Subject: New servo motor with brake, 10,000 a year

Hello,

We make motion components for packaging, handling and assembly machines, on our own lines and with our own tooling. We need a low-inertia AC servo motor with a holding brake and a multi-turn absolute encoder. We expect to build 10,000 a year.

It runs from our 230 V three-phase drive, which gives 9 A continuously at standstill and 29.5 A peak (both zero to peak). From that we need 1.3 kW, 3.05 N m at standstill, 7.91 N m peak and 5000 rpm. Rotor inertia, brake included, should stay below 1.1 kg cm². Belts pull on the middle of the shaft end with 400 N; the bearings should last 30,000 hours at that load and full speed.

With the power off, the brake must hold 4 N m with less than 1 degree of play. It must release on a 24 V supply that can sag to 21.6 V, also when hot.

The motor must fit existing machines: pilot 80 j6, four 7 mm holes on a 100 mm circle, shaft end 16 j6 x 40 with a 5 mm key and an M5 thread in its end. Cables plug into two right-angle M23 connectors, 9-pole for power and brake and 17-pole for feedback, each of which must turn through 180 degrees. The encoder gives 1024 sine and cosine periods a turn.

Seen from the shaft, the body must fit in a 100 mm square, connectors apart, and reach no more than 210 mm behind the mounting face. The connectors may stand 100 mm above the shaft's axis, and may swing beyond the body. Mass: 5.5 kg at most.

The motor works indoors in dust (IP50), in air up to 40 °C, bolted to an aluminium plate about 300 mm square. Some machines will want a shaft seal later, so leave room for one. Our service shops must be able to change the encoder and the brake without touching the winding.

Regards

The designer's answer:

**What the drive and the belt ask for**

At 5000 rpm the shaft turns at 524 rad/s, so 1.3 kW is 2.5 N m. The standstill torque of 3.05 N m therefore sizes the winding's heat, and the peak of 7.91 N m sizes the shaft and key. The belt's 400 N acts 20 mm in front of the mounting face. The brake must hold more than the motor's continuous torque with old linings, and release with a hot coil.

**A rotor caught between inertia and length**

I drive the shaft directly. Torque grows with rotor diameter squared times length, inertia with the fourth power. A 48 mm rotor would be shorter, but would add about 0.4 kg cm² and break the inertia limit. A 31 mm rotor would need a stack of about 76 mm, and the body would pass 210 mm. I choose 38.1 mm over the sleeve and a stack of 50.5 mm.

Eight poles face twelve teeth. Sixteen NdFeB magnets, 3.5 mm thick, stand in two rows on sintered cores. Cogging repeats every 360/24 = 15 degrees, so the rows are turned 7.5 degrees apart to cancel its main part. At 5000 rpm a 6.2 g magnet pulls outward with about 29 N. A stainless sleeve of 0.2 mm carries that at 8 x 29 / (2π x 25.4 x 0.2) = 7 N/mm², where 304 yields at roughly 200, even if the bond lets go. The air gap is 0.55 mm.

**Whole rings and a needle**

Separate tooth segments wind more tightly, but each of the 101 sheets would become twelve pieces to align, with twelve seams in the flux path. I stamp whole rings of 0.5 mm M400-50A and bond them. The price is a 2 mm lane in each slot for the winding needle; beside it, copper fills 53% of a coil's section.

Each tooth carries 170 turns of 0.45 mm wire, with four coils in parallel to a phase. With the magnets at the stack's 120 °C I estimate 0.058 Wb of flux linkage: 1.5 x 4 x 0.058 x 9 = 3.1 N m at 9 A, or 3.06 after saturation. With 166 turns, 3.06 x 166/170 = 2.99 would miss the target. At 5000 rpm it induces 149 V between lines, which leaves the drive room.

Copper loss at standstill is 3 x 9²/2 x 0.64 = 78 W cold, at 10 A/mm². Air round the end turns wouldn't carry that off, so heat-conducting epoxy fills both ends to the housing wall. Aramid liners, PPS end insulators and PPS wedges separate wire from iron and phase from phase.

**A frame between four bolts**

The mounting bolts stand 50 mm from the axis. A channel of 7 mm radius round each leaves just under 43 mm, which gives an 80 mm stator seat and 2.9 mm of wall. The housing is extruded 6063, bored in one chucking. A casting 137 mm long with 1 degree of draft would taper by 2.4 mm a side. Flange, rear bell and cover have ribs, bosses and pockets, so they are die-cast in A380. An iron frame would bring the motor to about 6.4 kg.

The stack is shrunk in with 0.1 mm. With the housing at 110 °C and the stack at 120 °C, aluminium outgrows steel by about 0.07 mm, so 0.03 remains before tolerances. The epoxy holds the stack as well, at about 0.03 N/mm² of shear on the housing wall under peak torque, and a set screw clocks it. At 110 °C the housing burns a hand at a touch, so the labels on its sides warn of the heat, and the mounting instructions must require an airy guard wherever people can reach it; the buyer has yet to agree to that.

**Bearings and shaft**

A sealed 6204 in the flange locates the rotor. A sealed 6202 slides in the bell against a wave spring. Their centres are 128 mm apart, so the front one carries 400 x 165/128 = 516 N and the rear one 116 N. With a rating of about 12.7 kN the 6204 lasts (12,700/516)³ million turns, or 50,000 hours at 5000 rpm. The wave spring's 89 N are under 0.19 of the radial load, too little to count. A 6203 would give about 21,000.

The C45 shaft is weakest at the 15.6 mm relief groove by the mounting face: 8 N m of bending gives 21 N/mm², and peak torque 11 N/mm² of shear. Even trebled for the notch, the bending stays far below the 250 or so that C45 endures. The key sees 989 N on 25 x 2 mm, or 20 N/mm². In front of the bearing's circlips, 7.6 mm stays free between the 47 mm bore and the shaft's 20 mm seat, for a 20 x 47 x 7 lip seal.

**A brake inside the bearing span**

Behind the rear bearing, the brake would cut the span to about 94 mm, raise the front load to 557 N and put the encoder on a longer overhang. So it sits between winding and rear bearing.

Six springs of about 51 N press an armature on a phenolic disc, and the disc on a fixed plate. Each set of six is measured at its fitted length of 13.2 mm, and must give 294 to 320 N. With the weakest set, two faces at a mean radius of 26 mm hold 294 x 2 x 0.35 x 0.026 = 5.3 N m, and 4.3 if friction falls to 0.28. The disc floats on a square hub. Its 0.05 mm of play gives 0.36 degrees, and the armature's guides 0.17.

The coil takes 13 W at 24 V. At 155 °C and 21.6 V I estimate a pull of 570 N over the new 0.2 mm gap. With the iron counted as 0.12 mm more, 570 x (0.32/0.45)² = 288 N remain at 0.33 mm, which is as far as the weakest set releases. At 0.3 mm, 570 x (0.32/0.42)² = 331 N would lift the strongest with only 3% to spare, so the service instructions must make 0.3 mm the wear limit, if tests bear out the estimate.

**Encoder and leads**

The bought encoder sits on a stub of the shaft. A slotted spring-steel tether keeps its body from turning but follows run-out and growth.

Leads must pass the brake without touching its disc. A moulded post with two closed ducts runs through a relief in the brake's rim and carries the leads of the phases and of three thermal switches. Its two sockets, and the brake's, pass through a rubber grommet into the bell. There the connector tails meet them with three plugs that can't be swapped. The thermal switches guard against lasting overload only; the drive must limit peak current.

The connectors stand 40 mm apart on a platform and turn outward, away from each other. O-rings close the frame joints and connector bases, and a sponge gasket the cover.

**Building it, and opening it again**

The stator is wound, shrunk in from behind and potted. The brake is closed round its hub on the rotor, in the open, then screwed to the bell from the encoder's side. Rotor and bell go in together from behind; the front flange follows, then connectors, encoder and cover.

For the encoder, only the cover comes off. For the brake, the bell then slides off, and the brake body, drawn aft, pulls the rear bearing with it by the inner ring. Each brake change therefore includes pressing the rear bearing on again.

**Check against the brief**

- Standstill torque: 3.06 N m against 3.05 with the magnets at the stack's 120 °C, an estimate with almost no margin. The torque, and whether the needle can lay all 170 turns, are to be tested first. If it falls short, the stack must grow; 21 mm and 0.13 kg cm² are free.
- Peak torque: 166 turns would give an estimated 8.1 N m with the magnets at 100 °C, and 8.1 x 0.976 = 7.91 at 120 °C, just what is asked. In saturated iron the four turns more add less than 2.4% to that, so there is almost no margin; to be tested with warm magnets, with a longer stack as the remedy here too.
- 1.3 kW and 5000 rpm at 230 V: voltage suffices; the winding is estimated at 120 to 135 °C in 40 °C air; to be tested.
- Inertia: estimated at 0.97 kg cm² against 1.1; to be tested.
- Bearing life: met for fatigue, 50,000 hours against 30,000. Grease life isn't shown: it halves about every 15 °C above 70, so a grease for this heat must be chosen and its life worked out, then tested.
- Brake torque: met, 5.3 N m at a friction of 0.35. At 0.28, once wear has relaxed the springs, about 4.2 remain, which leaves their force only 4% of tolerance; to be tested worn, and the lining changed if it slips. Springs scatter by more, and a held load could slip, so no set under 294 N is fitted. Nor is one over 320 N, as it could stay shut before wear reaches 0.3 mm.
- Brake play: 0.53 degrees as drawn against 1, while the hub's bond takes up the key's play. Tolerances and wear must still be worked out to fit the other 0.47.
- Release at 21.6 V, hot: to be tested, new and worn, with the strongest springs allowed. If they stay shut, the coil must pull harder or the wear limit come down.
- Pilot, holes, shaft end, encoder signals and connectors: met, with 180 degrees of swivel each.
- Body: met, 89.4 mm wide, 91.5 mm high and 188.9 mm behind the face.
- Connector height: met, 88.1 mm.
- Mass: met, 4.6 kg.
- IP50: to be tested; without the lip seal, the front bearing's own seal is the only barrier at the shaft.
- Room for a shaft seal: met.
- Service: met, though each brake change also draws off the rear bearing.
- 10,000 a year: casting, stamping, sintering and moulding tools suit it; needle winding is the slow step.

design.py (build123d, millimetres) builds the pieces and their assembly, and ends with product, the parts list, where each made piece names the folder of its shop programs. Its other words: bodies: what moves as one, the first standing still; joins: how the copies of a body hold; joints: a tree, each at 0 in the pose drawn; after: joints that move first; holds_by: the pair that keeps a setting, or hand, or load; flexible: thin and springy; stops: copies that meet at the end of a range; springs: their two ends; cables: drawn only; order: each copy with the way it comes from, and how far; show: about six seconds of the product at work; stands: false if it is held, hung or bolted down; mounted: what a wall, door or bench holds; in_place: wound, tied or threaded where it sits; carries: the load of its use; yearly: how many are made in a year; spec: the ratings, loads, sizes and flows of such a product; drives: what moves each axis; tools: tool points with their payload. Part 1 of 3:

FILE: design.py
"""Low-inertia AC servo motor, frame 100, with holding brake, multi-turn encoder and two swivelling M23 connectors."""

import functools
import math

from build123d import *


# Pieces on the motor's axis have z along the shaft, toward its end, and y up. Names that end in _Z are stations from the mounting face.

DRAFT, CORE_DRAFT, CAST_FILLET = 1, 2.5, 0.6
LEAD_IN, RELIEF_W, RELIEF_DEPTH = 0.5, 1.1, 0.2
PITCH = {2.5: 0.45, 3: 0.5, 4: 0.7, 5: 0.8}
CLEARANCE = {2.5: 2.9, 3: 3.4, 4: 4.5}

# Front flange: mates with IEC 60072 FF100 (pilot 80 j6, four holes on a circle of 100)
FLANGE_W, FLANGE_T, FLANGE_CORNER = 89.4, 9.9, 5
PILOT_D, PILOT_H, RECESS_D = 80, 2.8, 71
BOLT_CIRCLE, BOLT_HOLE, BOLT_CHAMFER = 100, 7, 0.4
HUB_D, HUB_TOP = 54, 2.3
PAD_TOP, POCKET_FLOOR, POCKET_LEAN, PAD_ANGLE = -1, -7, 0.45, 38
LAND_W, LAND_TOP, LAND_ANGLE = 1.5, 1.8, 34
NOTCH_DEPTH, NOTCH_R, NOTCH_FLARE = 6.2, 4.4, 9.4
HUB_END, HUB_HOLE, PAD_T, PAD_CORE_ANGLE, FLANGE_RIB_T = -26.5, 41, 3, 29, 2.6
FLANGE_SPIGOT_BORE, RIM_T, RIM_CORE_BORE, RIM_CORE_DEPTH, EAR_R = 73, 2.3, 80.4, 6, 6.2
AXIS_H = FLANGE_W / 2

# Housing
HOUSING_L, HOUSING_HALF = 137.1, 44.3
CHANNEL, CHANNEL_R = 28.3, 7
PANEL_HALF, GROOVE_AT, GROOVE_END, GROOVE_DEPTH = 9.5, 15.6, 19.1, 2.7
FRONT_BORE, STATOR_D, REAR_BORE, SEAT_RELIEF = 79, 80, 81, 0.9
ANCHOR_Z, ANCHOR_DEPTH = -98, 0.5  # a groove that the potting fills
SPIGOT_L, SPIGOT_PLAY = 5, 0.04
SEAL_CORD, SEAL_GROOVE_W, SEAL_GROOVE_DEPTH, SEAL_AT = 1.5, 2, 1.15, 2.6
TIE_A, TIE_B, TIE_THREAD, TIE_DRILL = 40, 23, 10.5, 13
FRONT_TIES = [(-TIE_B, TIE_A), (-TIE_A, -TIE_B), (TIE_B, -TIE_A), (TIE_A, TIE_B)]
REAR_TIES = [(TIE_A, TIE_B), (-TIE_A, TIE_B), (-TIE_B, -TIE_A), (TIE_B, -TIE_A)]
LABEL_L, LABEL_W, LABEL_T, LABEL_R, LABEL_Z = 36, 18, 0.15, 3.5, -117.5
RATING_L, RATING_W, RATING_Z = 70, 40, -75
BARCODE_ANGLE, BARCODE_Z = 42, (-5.5, 1.5)
BELL_Z = -FLANGE_T - HOUSING_L

# Rear bell, from its joint face
BELL_L, LUG_T, BELL_LEAN, LUG_RIM, LUG_STEP = 34.5, 3, 1.3, 0.4, 0.15
PLATFORM_H, PLATFORM_HALF = 46.4, 36
SHELF_H, KEEL_HALF, KEEL_H, CHIN_H = 19, 19, 43, 35.8
FLUTE_DEPTH, FLUTE_HALF = 0.9, 2.2
BELL_WEB, BELL_SPIGOT_BORE, BELL_HUB_D, BELL_HUB_END, BELL_HUB_HOLE, ROOM_DRAFT = 1, 75, 42, -8, 26, 1.2
BOSS_D, SMALL_BOSS_D, COVER_BOSS = 8, 6.5, 4.8
ROOM_SIDE, ROOM_TOP, ROOM_BOTTOM = 39.5, 40, 38
LIGHTENING_AT, LIGHTENING_D, LIGHTENING_L = [(39.4, -23.6), (-39.4, -23.6)], 5.4, 19
EARTH_AT, EARTH_TOP, EARTH_THREAD, EARTH_DRILL = (-21.5, 25), -15, 8, 10
BUSH_BORE, BUSH_GRIP, BUSH_LIP = 13, 7.1, 0.7
PORT_Z, PORT_APART, PORT_HOLE, PORT_DEPTH, PORT_THREAD, PORT_DRILL = -165.3, 40, 15, 8.4, 4.4, 5.2

# Rear cover
COVER_T, COVER_TOP, COVER_BOTTOM, DOME_D, DOME_H = 2, 43.1, 41.3, 60, 4.4
COVER_SCREWS = [(31.5, 35.5), (-31.5, 35.5), (-38, -23), (38, -23)]
GASKET_T, GASKET_GAP, GASKET_LAND, STOP_PAD_D = 1.5, 1, 2.5, 5.3
LIP_T, LIP_H, LIP_PLAY, COVER_THREAD, COVER_DRILL = 1.8, 2.8, 0.3, 7, 9
SPOT_FACE_D, COVER_WASHER = 6.4, (6, 3.2, 0.4)  # toothed washers on bare seats earth the cover
COVER_Z = BELL_Z - BELL_L - GASKET_GAP

# Bearings (bore, outside, width), and circlips (groove diameter, groove width, thickness) to DIN 472 and DIN 471
FRONT_BEARING, FRONT_BEARING_Z = (20, 47, 14), -24
REAR_BEARING, REAR_BEARING_Z, WAVE_GAP = (15, 35, 11), -150.5, 2  # it floats in the bell
SUPPORT_WASHER = (15.05, 21, 1.5)
BORE_CLIP, SHAFT_CLIP, HUB_CLIP = (49.5, 1.85, 1.75), (19, 1.3, 1.2), (16.2, 1.1, 1)
SEAT_OVER, SLIDE_PLAY, PRESS = 0.01, 0.02, 0.03
CLIP_Z = FRONT_BEARING_Z + FRONT_BEARING[2]

# Shaft: its end is 16 j6 x 40 (IEC 60072), with a DIN 6885 key and a DIN 332 M5 centre thread
SHAFT_D, SHAFT_OUT, END_THREAD, END_DRILL, END_CONE = 16, 40, 12.5, 16, 6.6
KEY_W, KEY_L, KEY_DEPTH, KEYWAY_L = 5, 25, 3, 32
COLLAR_D, CORE_SEAT_D, WAIST_D, HUB_SEAT_D, STUB_D = 25, 20, 19.6, 17, 10
STUB_Z, SHAFT_END_Z, STUB_THREAD, STUB_DRILL, STUB_CONE = -151.5, -163.5, 10, 12.5, 5.4

# Rotor: eight poles in two rows, staggered against cogging
STACK_Z, ROW_L, POLES, STAGGER = -38, 25.4, 8, 7.5
CORE_D, CORE_RIB_W, CORE_RIB_H = 30.6, 1.5, 0.7
MAGNET_T, MAGNET_EDGE, MAGNET_ANGLE = 3.5, 1.6, 39
SLEEVE_D, SLEEVE_WALL, SLEEVE_L = 38.1, 0.2, 56
RING_D, RING_T, RING_HOLE, RING_HOLES, RING_CIRCLE = 37.55, 4, 3, 8, 29
COLLAR_Z = STACK_Z + RING_T
WAIST_Z = STACK_Z - 2 * ROW_L - RING_T - 1

# Stator: twelve teeth, a coil on each, four in parallel to a phase; with magnets at 120 C, 3.06 N m at 9 A and barely more than 7.91 N m at 29.5 A
TEETH, LAMINATIONS, LAMINATION_T = 12, 101, 0.5
SHRINK_FIT = 0.1  # 0.03 of it is left with the housing at 110 C and the stack at 120 C; the potting holds the stack as well
STATOR_BORE, TOOTH_W, TOOTH_NECK, SLOT_FLOOR, SLOT_MOUTH, TIP_T = 39.2, 5.4, 21.6, 36, 2.6, 0.9
SLOT_CORNER, FLOOR_BEND = 0.4, 10
PEG_ANGLES, PEG_CIRCLE, PEG_HOLE, PEG_D, PEG_L = (30, 90, 150, 210, 330), 74.8, 2, 1.7, 3
KEY_NOTCH_W, KEY_NOTCH_FLOOR, SET_SCREW_L = 4.2, 38.2, 6  # a set screw clocks the stack, and the potting fills the notch round it
LINER_T, LINER_OUT = 0.25, 3  # 3.25 of creepage from wire to iron
INSULATOR_D, INSULATOR_T, SADDLE_R, GUIDE_DRAFT = 78.4, 1.5, 1.5, 0.75
INNER_GUIDE, OUTER_GUIDE = (20, 21.8, TOOTH_W, 8.5), (36.05, 38.95, 9, 10)  # from, to, width, height
COIL_FROM, COIL_TO, NEEDLE_LANE, TAIL_D = 21.9, 35.6, 2, 0.5  # a needle of 1.5 runs down each slot; copper takes 53% of a coil's section
WEDGE_T, WEDGE_HEAD, WEDGE_OUT = 1.6, 4.9, 8
TERMINAL_AT, TERMINAL_APART, TERMINAL_D, TERMINAL_L, TERMINAL_IN, TERMINAL_HOLE, WRAP_H = 37.5, 5.2, 1, 9, 4.4, 1.3, 1.2
BOARD_SEAT, BOARD_PEG_TEETH, BOARD_PEG_D, BOARD_PEG_L = 11.5, (0, 6, 9), 1.5, 4
SWITCH_TEETH, SWITCH_AT, SWITCH_SIZE = (11, 0, 1), 25.5, (5, 10, 4.2)
FRONT_POTTING, REAR_POTTING = (9.5, 13), 16  # heights over the stack: at the bore and at the housing
SADDLE_H = LINER_OUT + SADDLE_R
STACK_L = LAMINATIONS * LAMINATION_T
STACK_END_Z = STACK_Z - STACK_L
SLOT_ANGLE = 180 / TEETH
SET_SCREW_Z = STACK_Z - STACK_L / 2

# Connection board, lead post and the three sockets that stand through the bell
BOARD_D, BOARD_BORE, BOARD_T, BOARD_PLAY = 79, 42, 1.6, 0.2
CUT_OUT_R, CUT_OUT_FROM = 31, -50  # it keeps the copper from the thermal switches
LEAD_CIRCLE, PHASE_LEAD, SMALL_LEAD, HARNESS, PHASE_HOLE, PHASE_APART = 33.3, 2.2, 1.3, 3, 1.8, 4.6
PHASE_WAY, SWITCH_WAY, BRAKE_WAY = (105, 12, 3.5), (75, 7, 2.5), (51, 7, 2.5)  # angle, width of the socket, pitch of its contacts
SOCKET_T, SOCKET_L, SOCKET_WALL, SOCKET_DEPTH, SOCKET_Z, LEAD_PLUG_L = 5, 19, 0.8, 7, -154, 12
POST_END_Z, POST_FOOT, POST_DRAFT, DUCT_T, POST_PEG_D = -141.5, 0.7, 0.5, 2.9, 2
POST_WEB = (88, 9, 2.4)  # angle, width, thickness
WINDOW_W, WINDOW_FROM, WINDOW_TO, GROMMET_LIP, GROMMET_BARB = 8, 48, 113, 0.9, 0.4
BOARD_Z = STACK_END_Z - BOARD_SEAT - BOARD_T
POST_L = BOARD_Z - POST_END_Z

# Spring-applied brake: each set of six springs gives 294 to 320 N as fitted; 294 on two faces at a mean radius of 26 hold 5.3 N m at the lining's least friction of 0.35, and 4.3 at 0.28.
# At 155 C and 21.6 V the coil pulls 570 N over the new gap, and lifts the strongest set until wear has opened it to 0.3
BRAKE_D, BRAKE_BORE, BRAKE_L, BRAKE_PILOT_D, BRAKE_PILOT_H, BEARING_FLOAT = 78, 19, 22.5, 41, 2.4, 0.8
PULLER_D, PULLER_GAP = 23, 0.6  # drawn aft, the body takes the bearing off by the support washer and the inner ring
COIL_GROOVE = (42, 58, 14.5)  # inside, outside, depth
BRAKE_CIRCLE, BRAKE_SCREW_ANGLES, BRAKE_THREAD, BRAKE_DRILL = 68, (20, 140, 260), 10.2, 12.3
MOUNT_CIRCLE, MOUNT_ANGLES, MOUNT_THREAD, MOUNT_DRILL = 64, (30, 150, 270), 8.2, 10.3
RELIEF_R, RELIEF_MIDDLE, RELIEF_ANGLE, LEAD_SLOT_W, LEADS_AT = 29, 92.5, 60, 4.2, 13
SPRINGS, SPRING_CIRCLE, SPRING_D, SPRING_WIRE, SPRING_POCKET, SPRING_DEPTH = 6, 33, 5, 0.9, 5.3, 13
AIR_GAP, ARMATURE_T, ARMATURE_BORE, PLATE_T, PLATE_BORE = 0.2, 4.5, 26, 2.5, 44
DISC_D, DISC_T, LINING_BORE, DISC_RECESS, DISC_CHAMFER = 58, 4.5, 46, 0.25, 0.4
SPACER_D, SPACER_BORE, SPACER_SLOT, DISC_PLAY = 6.35, 4.2, 6.45, 0.05  # 0.53 degrees of lash in all
BRAKE_HUB_W, BRAKE_HUB_R, BRAKE_HUB_L, BRAKE_HUB_Z, HUB_KEY_L, HUB_KEY_DEPTH, HUB_KEY_PLAY = 24, 4, 12, -114.3, 10, 2.3, 0.08
BRAKE_Z = BELL_Z + SPIGOT_L
REAR_SEAT_Z = REAR_BEARING_Z + REAR_BEARING[2]
REAR_SHOULDER_Z = REAR_SEAT_Z + SUPPORT_WASHER[2]
BRAKE_RECESS = REAR_SEAT_Z + BEARING_FLOAT - BRAKE_Z
PULLER_RECESS = REAR_SHOULDER_Z + PULLER_GAP - BRAKE_Z
ARMATURE_Z = BRAKE_Z + BRAKE_L + AIR_GAP
SPACER_L = AIR_GAP + ARMATURE_T + DISC_T
PLATE_Z = BRAKE_Z + BRAKE_L + SPACER_L

# Encoder and its tether
ENCODER_Z, ENCODER_D, ENCODER_L, ENCODER_BODY_L, ENCODER_HUB_D, ENCODER_FLOOR, ENCODER_PAD_H = -159.5, 48, 26, 14, 14, 3.5, 1
SOCKET_R, SOCKET_ANGLE, SOCKET_BACK, PLUG_SIZE, PLUG_IN, PLUG_PLAY = 29.3, 30, 18, (10, 6, 4.5), 4, 0.1
LATCH_W, LATCH_H, LATCH_AT, LATCH_L = 3, 0.4, 1.4, 1.5
TETHER_T, TETHER_BORE, TETHER_PAD_D, TETHER_SCREWS, TETHER_SPAN, TETHER_SLOT = 0.3, 17, 6.5, 36, 60, 5
STRUT_W, SLIT_W, SLIT_L, FOOT_SIZE = 0.8, 1, 32, (8, 13)
TETHER_THREAD, TETHER_DRILL = 7, 9
TETHER_Z = ENCODER_Z + ENCODER_PAD_H

# Connectors: M23 x 1 quick-lock receptacles on a 28 mm flange; z up from the platform, x toward the mouth
BASE_W, BASE_T, BASE_H, BASE_HOLES = 28, 4.4, 10.5, 22.6
ELBOW_D, ELBOW_AXIS, ELBOW_FRONT, ELBOW_BACK, NECK_D, SPINE_W, SPINE_RISE = 27.6, 27, 22, 15.7, 26.4, 9, 0.9
BARREL_D, BARREL_BORE, BARREL_END, BARREL_THREAD = 21.6, 19.8, 40.8, 23
BARREL_ROOT, INSERT_FACE, PIN_TAIL, PIN_TIP, SWIVEL_D, SWIVEL_TOP, PASSAGE_D, BASE_SEAL = 15, 29, 12, 38, 22, 16, 18, 19
POWER_PINS = [(-5.6, -0.8), (-2.9, 4.2), (2.9, 4.2), (5.6, -0.8)]
BRAKE_PINS = [(-3.2, -3.8), (3.2, -3.8), (0, 0), (-1.5, -6.2), (1.5, -6.2)]

UP = (Align.CENTER, Align.CENTER, Align.MIN)


def polar(r, angle):
    return r * math.cos(math.radians(angle)), r * math.sin(math.radians(angle))


def lean(length, angle):
    return length * math.tan(math.radians(angle))


def turned(corners, angle):
    """Corners (x, y, radius) turned about the origin."""
    c, s = polar(1, angle)
    return [(x * c - y * s, x * s + y * c, *r) for x, y, *r in corners]


def both_sides(right):
    """The corners of an outline that is symmetric about the y axis, from those of its right half, listed upward."""
    return [*right, *[(-x, y, *r) for x, y, *r in reversed(right)]]


def both_halves(lower):
    """The corners of an outline that is symmetric about the x axis, from those of its lower half, listed outward."""
    return [*lower, *[(x, -y, *r) for x, y, *r in reversed(lower) if abs(y) > 1e-6]]


def drawn_in(corners, by):
    """The corners (x, y, radius) of a counter-clockwise outline, moved inward."""
    moved = []
    for (x0, y0, _), (x, y, r), (x1, y1, _) in zip([corners[-1], *corners], corners, [*corners[1:], corners[0]]):
        a, b = Vector(x - x0, y - y0).normalized(), Vector(x1 - x, y1 - y).normalized()
        step = (a + b) * by / (1 + a.dot(b))
        moved.append((x - step.Y, y + step.X, r - math.copysign(by, a.cross(b).Z)))
    return moved


def outline(corners, plane=Plane.XY):
    """A sketch through corners (x, y) or (x, y, radius)."""
    with BuildSketch(plane) as sketch:
        Polygon(*[c[:2] for c in corners], align=None)
        for radius in sorted({c[2] for c in corners if len(c) > 2}):
            places = [c[:2] for c in corners if c[2:] == (radius,)]
            fillet([v for v in sketch.vertices() if any(math.dist((v.X, v.Y), p) < 1e-6 for p in places)], radius)
    return sketch.sketch


def half_section(corners):
    """A sketch of corners (radius, z), to be revolved about z."""
    return outline(corners, Plane.XZ)


def sectors(inner, outer, angle, first, z, corner=1.5, count=4):
    """A sketch of ring sectors with round corners, evenly spaced."""
    with BuildSketch(Plane.XY.offset(z)) as sketch:
        for k in range(count):
            middle = first + k * 360 / count
            Polygon((0, 0), polar(2 * outer, middle - angle / 2), polar(2 * outer, middle + angle / 2), align=None)
        Circle(outer, mode=Mode.INTERSECT)
        Circle(inner, mode=Mode.SUBTRACT)
        fillet(sketch.vertices(), corner)
    return sketch.sketch


def tapped_holes(d, thread, drill):
    Hole(d / 2, thread)
    Hole((d - PITCH[d]) / 2, drill)


def from_behind(z, places):
    """Locations on a face that looks toward -z."""
    return Locations(*[Location((x, y, z), (180, 0, 0)) for x, y in places])


def on_way(seat, z=0):
    """The place of a socket: x points outward, y along the circle of leads."""
    return Location((*polar(LEAD_CIRCLE, seat[0]), z), seat[0])


def across(seat, by):
    """A place (x, y) that far beside a socket's middle."""
    return turned([(LEAD_CIRCLE, by)], seat[0])[0]


def roots(part, z, facing):
    """The edges at which walls rise from the floors of a casting's pockets at z; facing is the way that they look, 1 or -1."""
    level = [f for f in part.faces().filter_by(Plane.XY) if abs(f.center().Z - z) < 1e-4 and f.normal_at().Z * facing > 0]
    floors = [f for f in level if 2 * CAST_FILLET < f.bounding_box().size.X < REAR_BORE]
    walls = [f for f in part.faces() if f.geom_type != GeomType.TORUS and (f.position_at(0.5, 0.5).Z - z) * facing > 0.1]
    feet = {edge for wall in walls for edge in wall.edges()}
    return [edge for floor in floors for edge in floor.edges() if edge in feet]


def spigot_corners(bore, face, way):
    """The outside of a spigot with its O-ring groove and lead-in, from the joint face to its tip."""
    r, groove = (bore - SPIGOT_PLAY) / 2, bore / 2 - SEAL_GROOVE_DEPTH
    near, far = SEAL_AT - SEAL_GROOVE_W / 2, SEAL_AT + SEAL_GROOVE_W / 2
    steps = [(r, 0), (r, near), (groove, near), (groove, far), (r, far), (r, SPIGOT_L - LEAD_IN), (r - LEAD_IN, SPIGOT_L)]
    return [(radius, face + way * z) for radius, z in steps]


BRAKE_SCREWS = [polar(BRAKE_CIRCLE / 2, a) for a in BRAKE_SCREW_ANGLES]
MOUNT_SCREWS = [polar(MOUNT_CIRCLE / 2, a) for a in MOUNT_ANGLES]
PEG_PLACES = [polar(PEG_CIRCLE / 2, a) for a in PEG_ANGLES]
BOARD_PEGS = [polar(TERMINAL_AT, k * 360 / TEETH) for k in BOARD_PEG_TEETH]
SPRING_PLACES = [polar(SPRING_CIRCLE / 2, k * 360 / SPRINGS) for k in range(SPRINGS)]
TETHER_ENDS = [(side * TETHER_SPAN / 2, 0) for side in (1, -1)]
TETHER_HOLES = [(0, side * TETHER_SCREWS / 2) for side in (1, -1)]
BASE_SCREWS = [(i * BASE_HOLES / 2, j * BASE_HOLES / 2) for i in (1, -1) for j in (1, -1)]
FEEDBACK_PINS = [*[polar(6.4, 90 + k * 360 / 11) for k in range(11)], *[polar(3.3, 270 + k * 72) for k in range(5)], (0, 0)]
THERMAL_PINS = [FEEDBACK_PINS[number - 1] for number in (13, 14)]  # 1 to 11 lie on the outer ring, 12 to 16 on the inner, 17 in the middle
BELL_INSET = LUG_STEP + lean(BELL_L - LUG_T, DRAFT)


# ---------------------------------------------------------------- Frame

def rim_core():
    """A pocket in the flange's back, round the spigot from one frame screw's notch to the next"""
    ear, start, wall = polar(BOLT_CIRCLE / 2, 45)[0] - EAR_R, NOTCH_FLARE + 1 - TIE_B, FLANGE_W / 2 - RIM_T
    with BuildPart() as core:
        with BuildSketch(Plane.XY.offset(-FLANGE_T)) as sketch:
            Polygon((start, 0), (ear + 4, 0), (ear + 4, ear), (ear, ear), (ear, wall), (start, wall), align=None)
            Circle(RIM_CORE_BORE / 2, mode=Mode.SUBTRACT)
            fillet(sketch.vertices().sort_by_distance((ear, ear))[0], 3)
            fillet([v for v in sketch.vertices() if math.dist((v.X, v.Y), (ear, ear)) > 3.5], 0.95)
        extrude(amount=RIM_CORE_DEPTH, taper=CORE_DRAFT)
        fillet(core.faces().sort_by(Axis.Z)[-1].edges(), CAST_FILLET)
    return core.part


@functools.cache
def flange_casting():
    """The flange with its turned outside, before the bore and the holes."""
    hub, recess, ring, half, tip = HUB_D / 2, RECESS_D / 2, FLANGE_SPIGOT_BORE / 2, FLANGE_W / 2, -FLANGE_T - SPIGOT_L
    notch = [(-TIE_B - NOTCH_R, half + 2), (-TIE_B - NOTCH_R, TIE_A - NOTCH_R, 4.2), (-TIE_B + NOTCH_R / 2, TIE_A - NOTCH_R, 4.2), (-TIE_B + NOTCH_FLARE + 1.6, half + 2)]
    with BuildPart() as flange:
        with BuildSketch(Plane.XY.offset(-FLANGE_T)):
            RectangleRounded(FLANGE_W, FLANGE_W, FLANGE_CORNER)
        extrude(amount=FLANGE_T, taper=DRAFT)
        # Pilot ring, and the hub that takes the optional lip seal
        revolve(half_section([(0, 0), (PILOT_D / 2, 0), (PILOT_D / 2, PILOT_H - LEAD_IN), (PILOT_D / 2 - LEAD_IN, PILOT_H), (0, PILOT_H)]), Axis.Z)
        revolve(half_section([(0, PILOT_H), (0, HUB_TOP), (hub, HUB_TOP), (hub + POCKET_LEAN, POCKET_FLOOR, 1), (recess - POCKET_LEAN, POCKET_FLOOR, 1),
                              (recess, PILOT_H)]), Axis.Z, mode=Mode.SUBTRACT)
        extrude(sectors(hub - 1.2, recess + 1.2, PAD_ANGLE, 45, PAD_TOP, 0.8), amount=POCKET_FLOOR - PAD_TOP - 1, taper=-CORE_DRAFT)
        extrude(sectors(hub - 1.2, hub + LAND_W, LAND_ANGLE, 45, LAND_TOP, 0.6), amount=PAD_TOP - LAND_TOP - 1, taper=-CORE_DRAFT)
        # Bearing hub, spigot, ribs, and the cores under the pads and in the rim
        revolve(half_section([(0, -FLANGE_T), (hub + 0.7, -FLANGE_T), (hub + 0.1, HUB_END), (0, HUB_END)]), Axis.Z)
        revolve(half_section([*spigot_corners(FRONT_BORE, -FLANGE_T, -1), (ring + 0.2, tip), (ring, -FLANGE_T)]), Axis.Z)
        with BuildSketch(Plane.XY.offset(-FLANGE_T)):
            with PolarLocations((hub + ring) / 2, 4):
                Rectangle(ring - hub + 1.6, FLANGE_RIB_T)
        extrude(amount=1 - SPIGOT_L, taper=CORE_DRAFT)
        extrude(sectors(hub + 1.2, ring - 0.4, PAD_CORE_ANGLE, 45, -FLANGE_T), amount=FLANGE_T + PAD_TOP - PAD_T, taper=CORE_DRAFT, mode=Mode.SUBTRACT)
        with PolarLocations(0, 4):
            add(rim_core(), mode=Mode.SUBTRACT)
        # Notches that sink the heads of the frame screws
        for k in range(4):
            extrude(outline(turned(notch, 90 * k), Plane.XY.offset(-NOTCH_DEPTH)), amount=NOTCH_DEPTH, taper=-CORE_DRAFT, mode=Mode.SUBTRACT)
        for z, side in ((POCKET_FLOOR, 1), (PAD_TOP, 1), (-FLANGE_T, -1), (PAD_TOP - PAD_T, -1)):
            fillet(roots(flange.part, z, side), CAST_FILLET)
    return flange.part


def make_front_flange():
    bore, groove = (FRONT_BEARING[1] + SEAT_OVER) / 2, BORE_CLIP[0] / 2
    with BuildPart() as flange:
        add(flange_casting())
        revolve(half_section([
            (0, HUB_END), (HUB_HOLE / 2, HUB_END), (HUB_HOLE / 2, FRONT_BEARING_Z), (bore, FRONT_BEARING_Z), (bore, CLIP_Z), (groove, CLIP_Z),
            (groove, CLIP_Z + BORE_CLIP[1]), (bore, CLIP_Z + BORE_CLIP[1]), (bore, HUB_TOP - LEAD_IN), (bore + LEAD_IN, HUB_TOP), (0, HUB_TOP)]), Axis.Z, mode=Mode.SUBTRACT)
        with PolarLocations(BOLT_CIRCLE / 2, 4, start_angle=45):
            CounterSinkHole(BOLT_HOLE / 2, BOLT_HOLE / 2 + BOLT_CHAMFER, FLANGE_T, 90)
        with Locations(*FRONT_TIES):
            Hole(CLEARANCE[4] / 2, FLANGE_T)
    return flange.part


def housing_corners():
    upper = [(HOUSING_HALF, PANEL_HALF, 2), (HOUSING_HALF - GROOVE_DEPTH, GROOVE_AT, 0.6), (HOUSING_HALF, GROOVE_END, 0.6),
             (HOUSING_HALF, CHANNEL, 1), (CHANNEL, CHANNEL, CHANNEL_R), (CHANNEL, HOUSING_HALF, 1.8)]
    return both_sides([(x, -y, r) for x, y, r in reversed(upper)] + upper)


def housing_bore():
    """(radius, z) from the rear face: relief, stator seat, shoulder, front register."""
    rear, seat, front, shoulder = REAR_BORE / 2, STATOR_D / 2, FRONT_BORE / 2, STACK_Z - BELL_Z
    mouth = shoulder - STACK_L - 3
    return [(rear + LEAD_IN, 0), (rear, 2 * LEAD_IN), (rear, mouth), (seat, mouth + 2), (seat, shoulder), (front, shoulder),
            (front, HOUSING_L - 2 * LEAD_IN), (front + LEAD_IN, HOUSING_L)]


def make_housing():
    with BuildPart() as housing:
        extrude(outline(housing_corners()), amount=HOUSING_L)
        revolve(half_section([(0, 0), *housing_bore(), (0, HOUSING_L)]), Axis.Z, mode=Mode.SUBTRACT)
        with Locations((0, 0, STACK_Z - BELL_Z - SEAT_RELIEF)):
            Cylinder(STATOR_D / 2 + RELIEF_DEPTH, SEAT_RELIEF, align=UP, mode=Mode.SUBTRACT)
        with Locations((0, 0, ANCHOR_Z - BELL_Z)):
            Cylinder(REAR_BORE / 2 + ANCHOR_DEPTH, SEAT_RELIEF, align=UP, mode=Mode.SUBTRACT)
        with Locations(*[(x, y, HOUSING_L) for x, y in FRONT_TIES]):
            tapped_holes(4, TIE_THREAD, TIE_DRILL)
        with from_behind(0, REAR_TIES):
            tapped_holes(4, TIE_THREAD, TIE_DRILL)
        with Locations(Location((0, -HOUSING_HALF, SET_SCREW_Z - BELL_Z), (90, 0, 0))):  # under the rating label
            Hole(4 / 2, SET_SCREW_L)
    return housing.part


def bell_corners(inset, side, top, bottom, round_off):
    """The bell's outline, drawn in by inset for its draft."""
    return both_sides([
        (KEEL_HALF - inset, -bottom, 1.5), (KEEL_HALF - inset, inset - CHIN_H, 3.9), (CHANNEL - inset, inset - CHIN_H, 1.5),
        (CHANNEL - inset, inset - CHANNEL, 5), (side, inset - CHANNEL, round_off), (side, SHELF_H - inset, 1.5),
        (PLATFORM_HALF - inset, SHELF_H - inset, 3.9), (PLATFORM_HALF - inset, top, 1)])


def room_corners(boss=COVER_BOSS):
    """The encoder's room at the bell's rear face; it steps in round the cover screws, far enough to back the gasket."""
    (x1, y1), (x2, y2) = COVER_SCREWS[0], COVER_SCREWS[-1]
    wall = 4.3
    keel, chin, channel, shelf, neck = KEEL_HALF - wall, CHIN_H - wall, CHANNEL - wall, SHELF_H - wall, PLATFORM_HALF - 4
    return both_sides([
        (keel, -ROOM_BOTTOM, 2), (keel, -chin, 4), (channel, -chin, 2), (channel, -channel, 5), (x2 - boss, -channel, 1.8),
        (x2 - boss, y2 + boss, 3.5), (ROOM_SIDE, y2 + boss, 2), (ROOM_SIDE, shelf, 2), (neck, shelf, 5),
        (neck, y1 - boss, 1.6), (x1 - boss, y1 - boss, 3.5), (x1 - boss, y1 + 1.4, 3.5), (x1 - boss + 1.9, ROOM_TOP, 1.3)])


def window(grow, z, inward=0):
    """A sketch of the arc through which the sockets stand."""
    with BuildSketch(Plane.XY.offset(z)) as sketch:
        with BuildLine(mode=Mode.PRIVATE) as path:
            CenterArc((0, 0), LEAD_CIRCLE - inward, WINDOW_FROM, WINDOW_TO - WINDOW_FROM)
        SlotArc(path.edge(), WINDOW_W + 2 * grow)
    return sketch.sketch


TETHER_TOP = TETHER_Z + TETHER_T - BELL_Z


@functools.cache
def bell_casting():
    """The bell with its turned outside, before the bore and the holes."""
    lug = both_sides([
        (CHANNEL, -HOUSING_HALF, 1.8), (CHANNEL, -CHANNEL, CHANNEL_R), (HOUSING_HALF, -CHANNEL, 1), (HOUSING_HALF, CHANNEL, 1),
        (PLATFORM_HALF, CHANNEL, 4), (PLATFORM_HALF, PLATFORM_H + LUG_RIM, 1)])
    pilot, hub, ring = (BRAKE_PILOT_D - SPIGOT_PLAY) / 2, BELL_HUB_D / 2, BELL_SPIGOT_BORE / 2
    nose = SPIGOT_L + BRAKE_PILOT_H
    with BuildPart() as bell:
        extrude(outline(lug), amount=-LUG_T, taper=DRAFT)
        loft([outline(bell_corners(LUG_STEP, HOUSING_HALF - LUG_STEP, PLATFORM_H, KEEL_H, 1), Plane.XY.offset(-LUG_T)),
              outline(bell_corners(BELL_INSET, HOUSING_HALF - BELL_LEAN, PLATFORM_H, KEEL_H - BELL_INSET, 4.5), Plane.XY.offset(-BELL_L))], ruled=True)
        # Flutes that carry on the housing's grooves and run out toward the cover
        for side in (1, -1):
            for y in (GROOVE_AT - 1, 1 - GROOVE_AT):
                flute = [(side * (HOUSING_HALF - FLUTE_DEPTH), y), (side * (HOUSING_HALF + FLUTE_DEPTH), y - 2 * FLUTE_HALF), (side * (HOUSING_HALF + FLUTE_DEPTH), y + 2 * FLUTE_HALF)]
                extrude(outline(flute), amount=BELL_L + 1, dir=(-side * lean(1, DRAFT), 0, -1), mode=Mode.SUBTRACT)
        # Encoder room, with the bosses for brake, tether and earth
        floor = drawn_in(room_corners(), lean(BELL_L - LUG_T, ROOM_DRAFT))
        loft([outline(room_corners(), Plane.XY.offset(-BELL_L)), outline(floor, Plane.XY.offset(-LUG_T))], ruled=True, mode=Mode.SUBTRACT)
        for places, d, top in (([(0, 0)], BELL_HUB_D, BELL_HUB_END), (TETHER_ENDS, SMALL_BOSS_D, TETHER_TOP), ([EARTH_AT], BOSS_D, EARTH_TOP)):
            with BuildSketch(Plane.XY.offset(top)):
                with Locations(*places):
                    Circle(d / 2)
            extrude(amount=-LUG_T - top, taper=-CORE_DRAFT)
        with BuildSketch(Plane.XY.offset(BELL_HUB_END)):
            with PolarLocations(MOUNT_CIRCLE / 2 + 1.2, 3, MOUNT_ANGLES[0]):
                SlotOverall(BOSS_D + 3.4, BOSS_D)
        extrude(amount=-LUG_T - BELL_HUB_END, taper=-CORE_DRAFT)
        # Spigot, bearing hub, and three spokes on which the brake sits
        revolve(half_section([
            *spigot_corners(REAR_BORE, 0, 1), (ring + 0.2, SPIGOT_L), (ring, BELL_WEB, 0.8), (hub + 0.7, BELL_WEB, 0.8), (hub + 0.5, SPIGOT_L),
            (pilot, SPIGOT_L), (pilot, nose - LEAD_IN), (pilot - LEAD_IN, nose), (0, nose), (0, 0)]), Axis.Z)
        with BuildSketch(Plane.XY.offset(SPIGOT_L)):
            with PolarLocations((hub + ring) / 2, 3, MOUNT_ANGLES[0]):
                Rectangle(ring - hub + 1, BOSS_D - 0.5)
        extrude(amount=BELL_WEB - SPIGOT_L, taper=-CORE_DRAFT)
        extrude(window(0, -LUG_T), amount=LUG_T + BELL_WEB + 1, taper=CORE_DRAFT, mode=Mode.SUBTRACT)
        # Cores under the earth boss and the lower cover screws
        for places, face, depth in (([EARTH_AT], BELL_WEB, BELL_WEB + LUG_T), (LIGHTENING_AT, 0, LIGHTENING_L)):
            with BuildSketch(Plane.XY.offset(face)):
                with Locations(*places):
                    Circle(LIGHTENING_D / 2)
            extrude(amount=-depth, taper=CORE_DRAFT, mode=Mode.SUBTRACT)
        for z, side in ((-LUG_T, -1), (BELL_WEB, 1)):
            fillet(roots(bell.part, z, side), CAST_FILLET)
    return bell.part


PORT_PLACES = [(side * PORT_APART / 2, PORT_Z - BELL_Z) for side in (-1, 1)]
PORT_SCREWS = [(x + dx, z + dz) for x, z in PORT_PLACES for dx, dz in BASE_SCREWS]
BELL_NOSE, BELL_SEAT_FLOOR = SPIGOT_L + BRAKE_PILOT_H, REAR_BEARING_Z - WAVE_GAP - BELL_Z


def on_platform(places):
    return Locations(*[Location((x, PLATFORM_H, z), (-90, 0, 0)) for x, z in places])


def make_rear_bell():
    bore = (REAR_BEARING[1] + SLIDE_PLAY) / 2
    with BuildPart() as bell:
        add(bell_casting())
        revolve(half_section([
            (0, BELL_HUB_END), (BELL_HUB_HOLE / 2, BELL_HUB_END), (BELL_HUB_HOLE / 2, BELL_SEAT_FLOOR), (bore, BELL_SEAT_FLOOR),
            (bore, BELL_NOSE - LEAD_IN), (bore + LEAD_IN, BELL_NOSE), (0, BELL_NOSE)]), Axis.Z, mode=Mode.SUBTRACT)
        with Locations(*REAR_TIES):
            Hole(CLEARANCE[4] / 2, LUG_T)
        with Locations(*[(x, y, SPIGOT_L) for x, y in MOUNT_SCREWS]):
            Hole(CLEARANCE[4] / 2, SPIGOT_L - BELL_HUB_END)
        with from_behind(-BELL_L, COVER_SCREWS):
            tapped_holes(3, COVER_THREAD, COVER_DRILL)
        with from_behind(TETHER_TOP, TETHER_ENDS):
            tapped_holes(3, TETHER_THREAD, TETHER_DRILL)
        with from_behind(EARTH_TOP, [EARTH_AT]):
            tapped_holes(4, EARTH_THREAD, EARTH_DRILL)
        with on_platform(PORT_PLACES):
            Hole(PORT_HOLE / 2, PORT_DEPTH)
        with on_platform(PORT_SCREWS):  # blind, as they lie outside the O-rings
            tapped_holes(3, PORT_THREAD, PORT_DRILL)
    return bell.part


def cover_corners():
    return bell_corners(BELL_INSET, HOUSING_HALF - BELL_LEAN, COVER_TOP, COVER_BOTTOM, 4.5)


def cover_casting():
    dome, back = DOME_D / 2, -COVER_T - DOME_H
    lips = [(ROOM_SIDE, 0, 22), (ROOM_TOP, 90, 40), (ROOM_SIDE, 180, 22), (ROOM_BOTTOM, 270, 20)]
    with BuildPart() as cover:
        extrude(outline(cover_corners()), amount=-COVER_T, taper=CORE_DRAFT)
        revolve(half_section([(0, -1), (dome + 1.6, -1), (dome + 1.6, -COVER_T), (dome + 0.5, -COVER_T, 1), (dome, back, 2.5), (0, back)]), Axis.Z)
        revolve(half_section([(0, 0), (0, back + COVER_T), (dome - COVER_T, back + COVER_T, 1), (dome - COVER_T + 0.5, 0)]), Axis.Z, mode=Mode.SUBTRACT)
        # Lips that centre it in the bell, and pads that set the gasket's squeeze
        with BuildSketch():
            for reach, angle, length in lips:
                with Locations(polar(reach - LIP_PLAY - LIP_T / 2, angle)):
                    SlotOverall(length, LIP_T, rotation=angle + 90)
        extrude(amount=LIP_H, taper=2 * CORE_DRAFT)
        with Locations(*COVER_SCREWS):
            Cylinder(STOP_PAD_D / 2, GASKET_GAP, align=UP)
            Hole(CLEARANCE[3] / 2)
    return cover.part


def make_rear_cover():
    with BuildPart() as cover:
        add(cover_casting())
        with from_behind(-COVER_T, COVER_SCREWS):
            Hole(SPOT_FACE_D / 2, COVER_WASHER[2])
    return cover.part


def gasket_corners():
    """Outside and inside; the gasket passes inside the cover's four pads."""
    (x1, y1), (x2, y2) = COVER_SCREWS[0], COVER_SCREWS[-1]
    clear, right = STOP_PAD_D / 2 + 0.1, cover_corners()[:8]
    side, neck = right[5][0], right[6][0]
    outside = [*right[:4], (x2 - clear, right[3][1], 1), (x2 - clear, y2 + clear, 2.5), (side, y2 + clear, 1), *right[5:7],
               (neck, y1 - clear, 1), (x1 - clear, y1 - clear, 2.5), (x1 - clear, y1 + clear, 2.5), (neck, y1 + clear, 1), (neck, COVER_TOP, 1)]
    return both_sides(outside), room_corners(clear + GASKET_LAND)


def make_cover_gasket():
    outside, inside = gasket_corners()
    with BuildPart() as gasket:
        extrude(outline(outside), amount=GASKET_T)
        extrude(outline(inside), amount=GASKET_T, mode=Mode.SUBTRACT)
    return gasket.part


def flat_label(length, width):
    with BuildPart() as label:
        with BuildSketch():
            RectangleRounded(length, width, LABEL_R)
        extrude(amount=LABEL_T)
    return label.part


def make_warning_label():
    return flat_label(LABEL_L, LABEL_W)


def make_rating_label():
    return flat_label(RATING_L, RATING_W)


def make_barcode_label():
    """It lies round the wall of the flange's recess."""
    wall = [(RECESS_D / 2 - POCKET_LEAN * (PILOT_H - z) / (PILOT_H - POCKET_FLOOR), z) for z in BARCODE_Z]
    with BuildPart() as label:
        revolve(half_section([*wall, *[(r - LABEL_T, z) for r, z in reversed(wall)]]), Axis.Z, BARCODE_ANGLE)
    return label.part


def make_lead_grommet():
    """z = 0 lies on the floor of the encoder's room. It closes round the three sockets, which enter from the front."""
    web, lip = LUG_T + BELL_WEB, 1.2
    with BuildPart() as grommet:
        extrude(window(GROMMET_LIP, 0), amount=-lip)
        extrude(window(0, 0), amount=web, taper=CORE_DRAFT)
        extrude(window(0.1, web, GROMMET_BARB - 0.1), amount=lip, taper=12)
        for seat in (PHASE_WAY, SWITCH_WAY, BRAKE_WAY):
            extrude(on_way(seat, -lip) * socket_section(seat), amount=web + 2 * lip, mode=Mode.SUBTRACT)
            extrude(on_way(seat, web) * socket_section(seat), amount=lip, taper=-12, mode=Mode.SUBTRACT)
    return grommet.part


# ---------------------------------------------------------------- Rotor

HUB_SHOULDER_Z = BRAKE_HUB_Z + BRAKE_HUB_L
# Circlip grooves and grinding reliefs: (diameter, z of the rear flank, width)
FRONT_GROOVES = [(SHAFT_D - 2 * RELIEF_DEPTH, 0, RELIEF_W), (SHAFT_CLIP[0], CLIP_Z, SHAFT_CLIP[1]), (FRONT_BEARING[0] - 2 * RELIEF_DEPTH, FRONT_BEARING_Z, RELIEF_W)]
REAR_GROOVES = [(HUB_CLIP[0], BRAKE_HUB_Z - HUB_CLIP[1], HUB_CLIP[1]), *[(d - 2 * RELIEF_DEPTH, z - RELIEF_W, RELIEF_W) for d, z in (
    (STUB_D, STUB_Z), (REAR_BEARING[0], REAR_SHOULDER_Z), (HUB_SEAT_D, HUB_SHOULDER_Z), (CORE_SEAT_D, COLLAR_Z))]]
# Key seats: (shaft diameter, z of the middle, length, width); the outer one is P9, and runs out at the end
KEYWAYS = [(SHAFT_D, SHAFT_OUT, 2 * KEYWAY_L, KEY_W - PRESS), (HUB_SEAT_D, BRAKE_HUB_Z + BRAKE_HUB_L / 2, HUB_KEY_L, KEY_W)]


def shaft_front_corners(stock=0):
    """(radius, z) from the shaft's end to the collar's back; stock stays on what is ground."""
    end, seat, collar = SHAFT_D / 2 + stock, (FRONT_BEARING[0] + SEAT_OVER) / 2 + stock, COLLAR_D / 2
    return [(end - 0.8, SHAFT_OUT), (end, SHAFT_OUT - 0.8), (end, 0), (seat - LEAD_IN, 0), (seat, -LEAD_IN), (seat, FRONT_BEARING_Z),
            (collar - 0.3, FRONT_BEARING_Z), (collar, FRONT_BEARING_Z - 0.3), (collar, COLLAR_Z)]


def shaft_rear_corners(stock=0):
    """(radius, z) from the encoder's stub to the collar's back."""
    stub, seat, hub = (STUB_D - SLIDE_PLAY) / 2 + stock, (REAR_BEARING[0] + SEAT_OVER) / 2 + stock, (HUB_SEAT_D - SLIDE_PLAY) / 2 + stock
    waist, core = WAIST_D / 2, (CORE_SEAT_D + SEAT_OVER) / 2 + stock
    return [(stub - LEAD_IN, SHAFT_END_Z), (stub, SHAFT_END_Z + LEAD_IN), (stub, STUB_Z), (seat - LEAD_IN, STUB_Z), (seat, STUB_Z + LEAD_IN),
            (seat, REAR_SHOULDER_Z), (hub - 0.2, REAR_SHOULDER_Z), (hub, REAR_SHOULDER_Z + 0.2), (hub, HUB_SHOULDER_Z), (waist - 0.3, HUB_SHOULDER_Z),
            (waist, HUB_SHOULDER_Z + 0.3), (waist, WAIST_Z - 1), (core, WAIST_Z), (core, COLLAR_Z), (COLLAR_D / 2, COLLAR_Z)]


def make_shaft():
    with BuildPart() as shaft:
        revolve(half_section([(0, SHAFT_END_Z), *shaft_rear_corners(), *shaft_front_corners()[-2::-1], (0, SHAFT_OUT)]), Axis.Z)
        for d, z, width in FRONT_GROOVES + REAR_GROOVES:
            revolve(half_section([(d / 2, z), (COLLAR_D / 2, z), (COLLAR_D / 2, z + width), (d / 2, z + width)]), Axis.Z, mode=Mode.SUBTRACT)
        for d, middle, length, width in KEYWAYS:
            with BuildSketch(Plane((0, d / 2 - KEY_DEPTH, middle), x_dir=(0, 0, 1), z_dir=(0, 1, 0))):
                SlotOverall(length, width)
            extrude(amount=KEY_W, mode=Mode.SUBTRACT)
        with Locations((0, 0, SHAFT_OUT)):
            tapped_holes(5, END_THREAD, END_DRILL)
            CounterSinkHole(5 / 2, END_CONE / 2, END_THREAD, 60)
        with from_behind(SHAFT_END_Z, [(0, 0)]):
            tapped_holes(4, STUB_THREAD, STUB_DRILL)
            CounterSinkHole(4 / 2, STUB_CONE / 2, STUB_THREAD, 60)
    return shaft.part


def rotor_core_section():
    with BuildSketch() as section:
        Circle(CORE_D / 2)
        with PolarLocations(CORE_D / 2, POLES, 180 / POLES):
            RectangleRounded(2 * CORE_RIB_H, CORE_RIB_W, 0.3)
    return section.sketch


def make_rotor_core():
    with BuildPart() as core:
        extrude(rotor_core_section(), amount=ROW_L)
        with Locations((0, 0, ROW_L)):
            CounterSinkHole((CORE_SEAT_D - PRESS) / 2, (CORE_SEAT_D - PRESS) / 2 + LEAD_IN, ROW_L, 90)
    return core.part


def make_magnet():
    inner, half = CORE_D / 2, MAGNET_ANGLE / 2
    with BuildPart() as magnet:
        with BuildSketch():
            with BuildLine():
                ThreePointArc(polar(inner + MAGNET_EDGE, -half), (inner + MAGNET_T, 0), polar(inner + MAGNET_EDGE, half))
                Line(polar(inner + MAGNET_EDGE, half), polar(inner, half))
                ThreePointArc(polar(inner, half), (inner, 0), polar(inner, -half))
                Line(polar(inner, -half), polar(inner + MAGNET_EDGE, -half))
            make_face()
        extrude(amount=ROW_L)
    return magnet.part


def tube(outside, inside, length):
    with BuildPart() as part:
        Cylinder(outside / 2, length, align=UP)
        Hole(inside / 2)
    return part.part


def make_magnet_sleeve():
    return tube(SLEEVE_D, SLEEVE_D - 2 * SLEEVE_WALL, SLEEVE_L)


def make_balance_ring():
    with BuildPart() as ring:
        add(tube(RING_D, CORE_SEAT_D - PRESS, RING_T))
        rear, front = ring.edges().filter_by(GeomType.CIRCLE).group_by(Axis.Z)
        chamfer([*front, rear.sort_by(SortBy.RADIUS)[-1]], LEAD_IN)
        with PolarLocations(RING_CIRCLE / 2, RING_HOLES):  # for balancing putty
            Hole(RING_HOLE / 2)
    return ring.part


# ---------------------------------------------------------------- Stator

def slot_corners(start=STATOR_BORE / 2 - 1):
    """A slot whose middle lies along +x."""
    flank = turned([(TOOTH_NECK, TOOTH_W / 2, 0.4), (SLOT_FLOOR, TOOTH_W / 2, SLOT_CORNER)], -SLOT_ANGLE)
    floor = SLOT_FLOOR / math.cos(math.radians(SLOT_ANGLE))
    return both_halves([(start, -SLOT_MOUTH / 2, 0.4), (STATOR_BORE / 2 + TIP_T, -SLOT_MOUTH / 2, 0.4), *flank, (floor, 0, FLOOR_BEND)])


def slotted_ring(outside, inside):
    with BuildSketch() as sketch:
        Circle(outside / 2)
        with PolarLocations(0, TEETH, SLOT_ANGLE):
            add(outline(slot_corners()), mode=Mode.SUBTRACT)
        Circle(inside / 2, mode=Mode.SUBTRACT)
    return sketch.sketch


def key_notch():
    return both_sides([(KEY_NOTCH_W / 2, -STATOR_D / 2 - 0.8, 0.3), (KEY_NOTCH_W / 2, -KEY_NOTCH_FLOOR, 0.3)])


def make_lamination():
    with BuildPart() as lamination:
        extrude(slotted_ring(STATOR_D + SHRINK_FIT, STATOR_BORE), amount=LAMINATION_T)
        extrude(outline(key_notch()), amount=LAMINATION_T, mode=Mode.SUBTRACT)
        with Locations(*PEG_PLACES):
            Hole(PEG_HOLE / 2)
    return lamination.part


TERMINALS = [(TERMINAL_AT, side * TERMINAL_APART / 2) for side in (-1, 1)]


def coil_ends(tooth):
    """The terminal pins for start and finish of the coil on that tooth."""
    return turned(TERMINALS, tooth * 360 / TEETH)

def make_end_insulator():
    """The rear one carries the terminal pins and the board. The pegs for stack and board each fit one way only."""
    inner, outer = (sum(guide[:2]) / 2 for guide in (INNER_GUIDE, OUTER_GUIDE))
    with BuildPart() as tooth:
        saddle = both_sides([(TOOTH_W / 2, 0), (TOOTH_W / 2, SADDLE_H, SADDLE_R)])
        extrude(outline(saddle, Plane.YZ.offset(inner)), amount=outer - inner)
        for near, far, width, height in (INNER_GUIDE, OUTER_GUIDE):
            with BuildSketch():
                with Locations(((near + far) / 2, 0)):
                    RectangleRounded(far - near, width, 0.7)
            extrude(amount=height, taper=GUIDE_DRAFT)
        with BuildSketch(Plane.XY.offset(OUTER_GUIDE[3])):
            with Locations((TERMINAL_AT, 0)):
                Circle(BOARD_PEG_D / 2 + 0.5)
        extrude(amount=BOARD_SEAT - OUTER_GUIDE[3], taper=CORE_DRAFT)
        with BuildSketch():  # core under the saddle
            SlotCenterPoint(((COIL_FROM + COIL_TO) / 2, 0), (COIL_FROM + 1, 0), TOOTH_W - 2 * INSULATOR_T)
        extrude(amount=SADDLE_H - INSULATOR_T, taper=CORE_DRAFT, mode=Mode.SUBTRACT)
        with BuildSketch(Plane.XY.offset(OUTER_GUIDE[3])):
            with Locations(*TERMINALS):
                Circle(TERMINAL_D / 2 + 0.02)
        extrude(amount=-TERMINAL_IN, taper=GUIDE_DRAFT, mode=Mode.SUBTRACT)
    with BuildPart() as insulator:
        with BuildSketch():
            Circle(INSULATOR_D / 2)
            RegularPolygon(SLOT_FLOOR + 0.3, TEETH, major_radius=False, rotation=SLOT_ANGLE, mode=Mode.SUBTRACT)
        extrude(amount=INSULATOR_T)
        with PolarLocations(0, TEETH):
            add(tooth.part)
        with BuildSketch():
            with Locations(*PEG_PLACES):
                Circle(PEG_D / 2)
        extrude(amount=-PEG_L, taper=DRAFT)
        with Locations(*[(x, y, BOARD_SEAT) for x, y in BOARD_PEGS]):
            Cone(BOARD_PEG_D / 2, BOARD_PEG_D / 2 - 0.15, BOARD_PEG_L, align=UP)
    return insulator.part


def make_terminal_pin():
    with BuildPart() as pin:
        Cylinder(TERMINAL_D / 2, TERMINAL_L, align=UP)
        chamfer(pin.edges().filter_by(GeomType.CIRCLE), 0.3)
    return pin.part


def make_slot_liner():
    """It lines the slot up to its mouth, and stands out of the stack all round."""
    with BuildPart() as liner:
        with BuildSketch(Plane.XY.offset(-LINER_OUT)):
            add(outline(slot_corners()))
            offset(amount=-LINER_T, mode=Mode.SUBTRACT)
            Rectangle(STATOR_BORE + 2 * TIP_T + 0.8, STATOR_D, mode=Mode.SUBTRACT)
        extrude(amount=STACK_L + 2 * LINER_OUT)
    return liner.part


def wedge_corners():
    """Along the slot: nose in the mouth, head behind the tooth tips, blade between the two phases."""
    tip, nose = STATOR_BORE / 2 + TIP_T, SLOT_MOUTH / 2 - 0.2
    lower = [(tip - 0.4, -nose), (tip + LINER_T, -nose), (TOOTH_NECK, -WEDGE_HEAD / 2), (COIL_FROM + 0.1, -WEDGE_HEAD / 2),
             (COIL_FROM + 0.5, -WEDGE_T / 2), (SLOT_FLOOR + 0.5, -WEDGE_T / 2)]
    return both_halves(lower)


def make_slot_wedge():
    with BuildPart() as wedge:
        extrude(outline(wedge_corners()), amount=STACK_L + 2 * WEDGE_OUT)
    return wedge.part


def coil_build(x):
    """How thick the winding is at that place along its tooth."""
    return lean(x, SLOT_ANGLE) - TOOTH_W / 2 - LINER_T - NEEDLE_LANE / 2 / math.cos(math.radians(SLOT_ANGLE))


COIL_WINDOW = (TOOTH_W + 2 * LINER_T, STACK_L + 2 * SADDLE_H)


@functools.cache
def coil_outside():
    """The coil without its window. Start and finish run over the outer guide, and are wrapped round their pins."""
    (width, length), guide = COIL_WINDOW, -STACK_L / 2 - OUTER_GUIDE[3]
    with BuildPart() as coil:
        for x in (COIL_FROM, COIL_TO):
            with BuildSketch(Plane.YZ.offset(x)):
                RectangleRounded(width + 2 * coil_build(x), length + 2 * coil_build(x), SADDLE_R + coil_build(x))
        loft(ruled=True)
        for x, y in TERMINALS:
            with BuildSketch(Plane((x, y, guide - WRAP_H / 2), z_dir=(-3, 0, 1))):
                Circle(TAIL_D / 2)
            extrude(amount=7)
            with Locations((x, y, guide - WRAP_H)):
                Cylinder(TERMINAL_D / 2 + TAIL_D, WRAP_H, align=UP)
    return coil.part


def make_coil():
    """170 turns of 0.45 enamelled wire, 2.56 ohms, about a tooth along +x; z = 0 is the middle of the stack."""
    with BuildPart() as coil:
        add(coil_outside())
        with BuildSketch(Plane.YZ):
            RectangleRounded(*COIL_WINDOW, SADDLE_R)
        extrude(amount=SLOT_FLOOR, mode=Mode.SUBTRACT)
        with Locations(*TERMINALS):
            Hole(TERMINAL_D / 2 + 0.02)
    return coil.part


def make_thermal_switch():
    """In its sleeve; z = 0 lies on the coil."""
    with BuildPart() as switch:
        Box(*SWITCH_SIZE, align=UP)
        fillet(switch.edges().filter_by(Axis.Y).group_by(Axis.Z)[-1], 1.5)
    return switch.part


def on_coil(tooth):
    """The crown of that tooth's rear end turn; z points away from the copper."""
    return Rot(0, 0, tooth * 360 / TEETH) * Pos(SWITCH_AT, 0, STACK_END_Z - SADDLE_H - coil_build(SWITCH_AT)) * Rot(0, 180 + SLOT_ANGLE, 0)


def socket_section(seat, grow=0):
    with BuildSketch() as sketch:
        RectangleRounded(SOCKET_T + 2 * grow, seat[1] + 2 * grow, 0.6 + grow)
    return sketch.sketch


PHASE_PADS = [across(PHASE_WAY, k * PHASE_APART) for k in (1, 0, -1)]


def board_outline():
    """A ring, cut away over the thermal switches, with a bay for the foot of their duct."""
    reach, half = LEAD_CIRCLE + (SOCKET_T + BOARD_PLAY) / 2 + POST_FOOT, (SWITCH_WAY[1] + BOARD_PLAY) / 2 + POST_FOOT
    with BuildSketch() as cut_out:
        Polygon((0, 0), polar(2 * BOARD_D, CUT_OUT_FROM), polar(2 * BOARD_D, SWITCH_WAY[0]), align=None)
        Circle(CUT_OUT_R, mode=Mode.INTERSECT)
        Polygon(*turned(both_halves([(0, -half), (reach, -half)]), SWITCH_WAY[0]), align=None)
    with BuildSketch() as sketch:
        Circle(BOARD_D / 2)
        Circle(BOARD_BORE / 2, mode=Mode.SUBTRACT)
        add(cut_out.sketch, mode=Mode.SUBTRACT)
        fillet([v for v in sketch.vertices() if math.hypot(v.X, v.Y) < BOARD_D / 2 - 1], 1)
    return sketch.sketch


BOARD_PILOTS = [*[(place, BOARD_PEG_D + BOARD_PLAY) for place in BOARD_PEGS], (polar(LEAD_CIRCLE, POST_WEB[0]), POST_PEG_D + BOARD_PLAY)]


def make_connection_board():
    with BuildPart() as board:
        extrude(board_outline(), amount=BOARD_T)
        with Locations(*[p for k in range(TEETH) for p in coil_ends(k)]):
            Hole(TERMINAL_HOLE / 2)
        with Locations(*PHASE_PADS):
            Hole(PHASE_HOLE / 2)
        for place, d in BOARD_PILOTS:
            with Locations(place):
                Hole(d / 2)
    return board.part


def drafted(place, thickness, width, corner, start, end):
    """A bar of the post between two heights; it has these sizes at start, and grows toward end."""
    with BuildPart() as bar:
        for z, grow in ((start, 0), (end, lean(abs(end - start), POST_DRAFT))):
            with BuildSketch(Plane(on_way(place, z))):
                RectangleRounded(thickness + 2 * grow, width + 2 * grow, corner + grow)
        loft()
    return bar.part


def post_outside():
    """z = 0 stands on the board; the foot of the switches' duct and a peg reach into it."""
    with BuildPart() as post:
        for seat, foot in ((PHASE_WAY, 0), (SWITCH_WAY, BOARD_T)):
            add(drafted(seat, SOCKET_T + 2 * POST_FOOT, seat[1] + 2 * POST_FOOT, 1.3, foot, -POST_L))
        add(drafted(POST_WEB, POST_WEB[2], POST_WEB[1], 0.3, 0, -POST_L))
        with Locations(on_way(POST_WEB)):
            Cone(POST_PEG_D / 2, POST_PEG_D / 2 - 0.15, BOARD_T + 0.8, align=UP)
        with Locations(on_way(SWITCH_WAY) * Pos(0.6 - DUCT_T / 2, 0)):  # the switches' leads enter here
            Box(SOCKET_T, 2 * SWITCH_WAY[1], BOARD_T, align=(Align.MAX, Align.CENTER, Align.MIN), mode=Mode.SUBTRACT)
    return post.part


def post_cores(seat):
    """A duct's half toward the board, its half toward the tip, and the socket's seat."""
    floor = SOCKET_Z + SOCKET_L - BOARD_Z
    return [*[drafted(seat, DUCT_T, seat[1] - 0.7, 0.6, -POST_L / 2, end) for end in (BOARD_T, floor)],
            drafted(seat, SOCKET_T + PLUG_PLAY, seat[1] + PLUG_PLAY, 0.6, floor, -POST_L)]


def make_lead_post():
    """Two closed ducts, for the phases and for the thermal switches, carry their leads past the brake and hold their sockets."""
    with BuildPart() as post:
        add(post_outside())
        add([*post_cores(PHASE_WAY), *post_cores(SWITCH_WAY)], mode=Mode.SUBTRACT)
    return post.part


def plug_section(seat, key, grow=0):
    """The key lies to one side, so that no plug enters another's socket."""
    with BuildSketch() as sketch:
        Rectangle(SOCKET_T - 2 * SOCKET_WALL - PLUG_PLAY + 2 * grow, seat[1] - 2 * SOCKET_WALL - PLUG_PLAY + 2 * grow)
        with Locations((SOCKET_WALL - SOCKET_T / 2, key * (seat[1] / 2 - SOCKET_WALL))):
            Rectangle(1.6 - 2 * grow, 1.6 - 2 * grow, mode=Mode.SUBTRACT)
    return sketch.sketch


def make_lead_socket(seat, key):
    """z = 0 is its mouth; two ears stop it in its seat."""
    with BuildPart() as socket:
        extrude(socket_section(seat), amount=SOCKET_L)
        chamfer(socket.faces().sort_by(Axis.Z)[0].edges(), 0.4)
        with Locations((0, 0, BRAKE_Z - SOCKET_Z - 1)):
            Box(SOCKET_T - 2, seat[1] + 1.6, 1, align=UP)
        extrude(plug_section(seat, key, PLUG_PLAY / 2), amount=SOCKET_DEPTH, mode=Mode.SUBTRACT)
        with Locations((SOCKET_T / 2, 0, LATCH_AT - PLUG_PLAY)):  # window for the latch
            Box(SOCKET_T / 2, LATCH_W + 0.4, LATCH_L + 2 * PLUG_PLAY, align=UP, mode=Mode.SUBTRACT)
    return socket.part
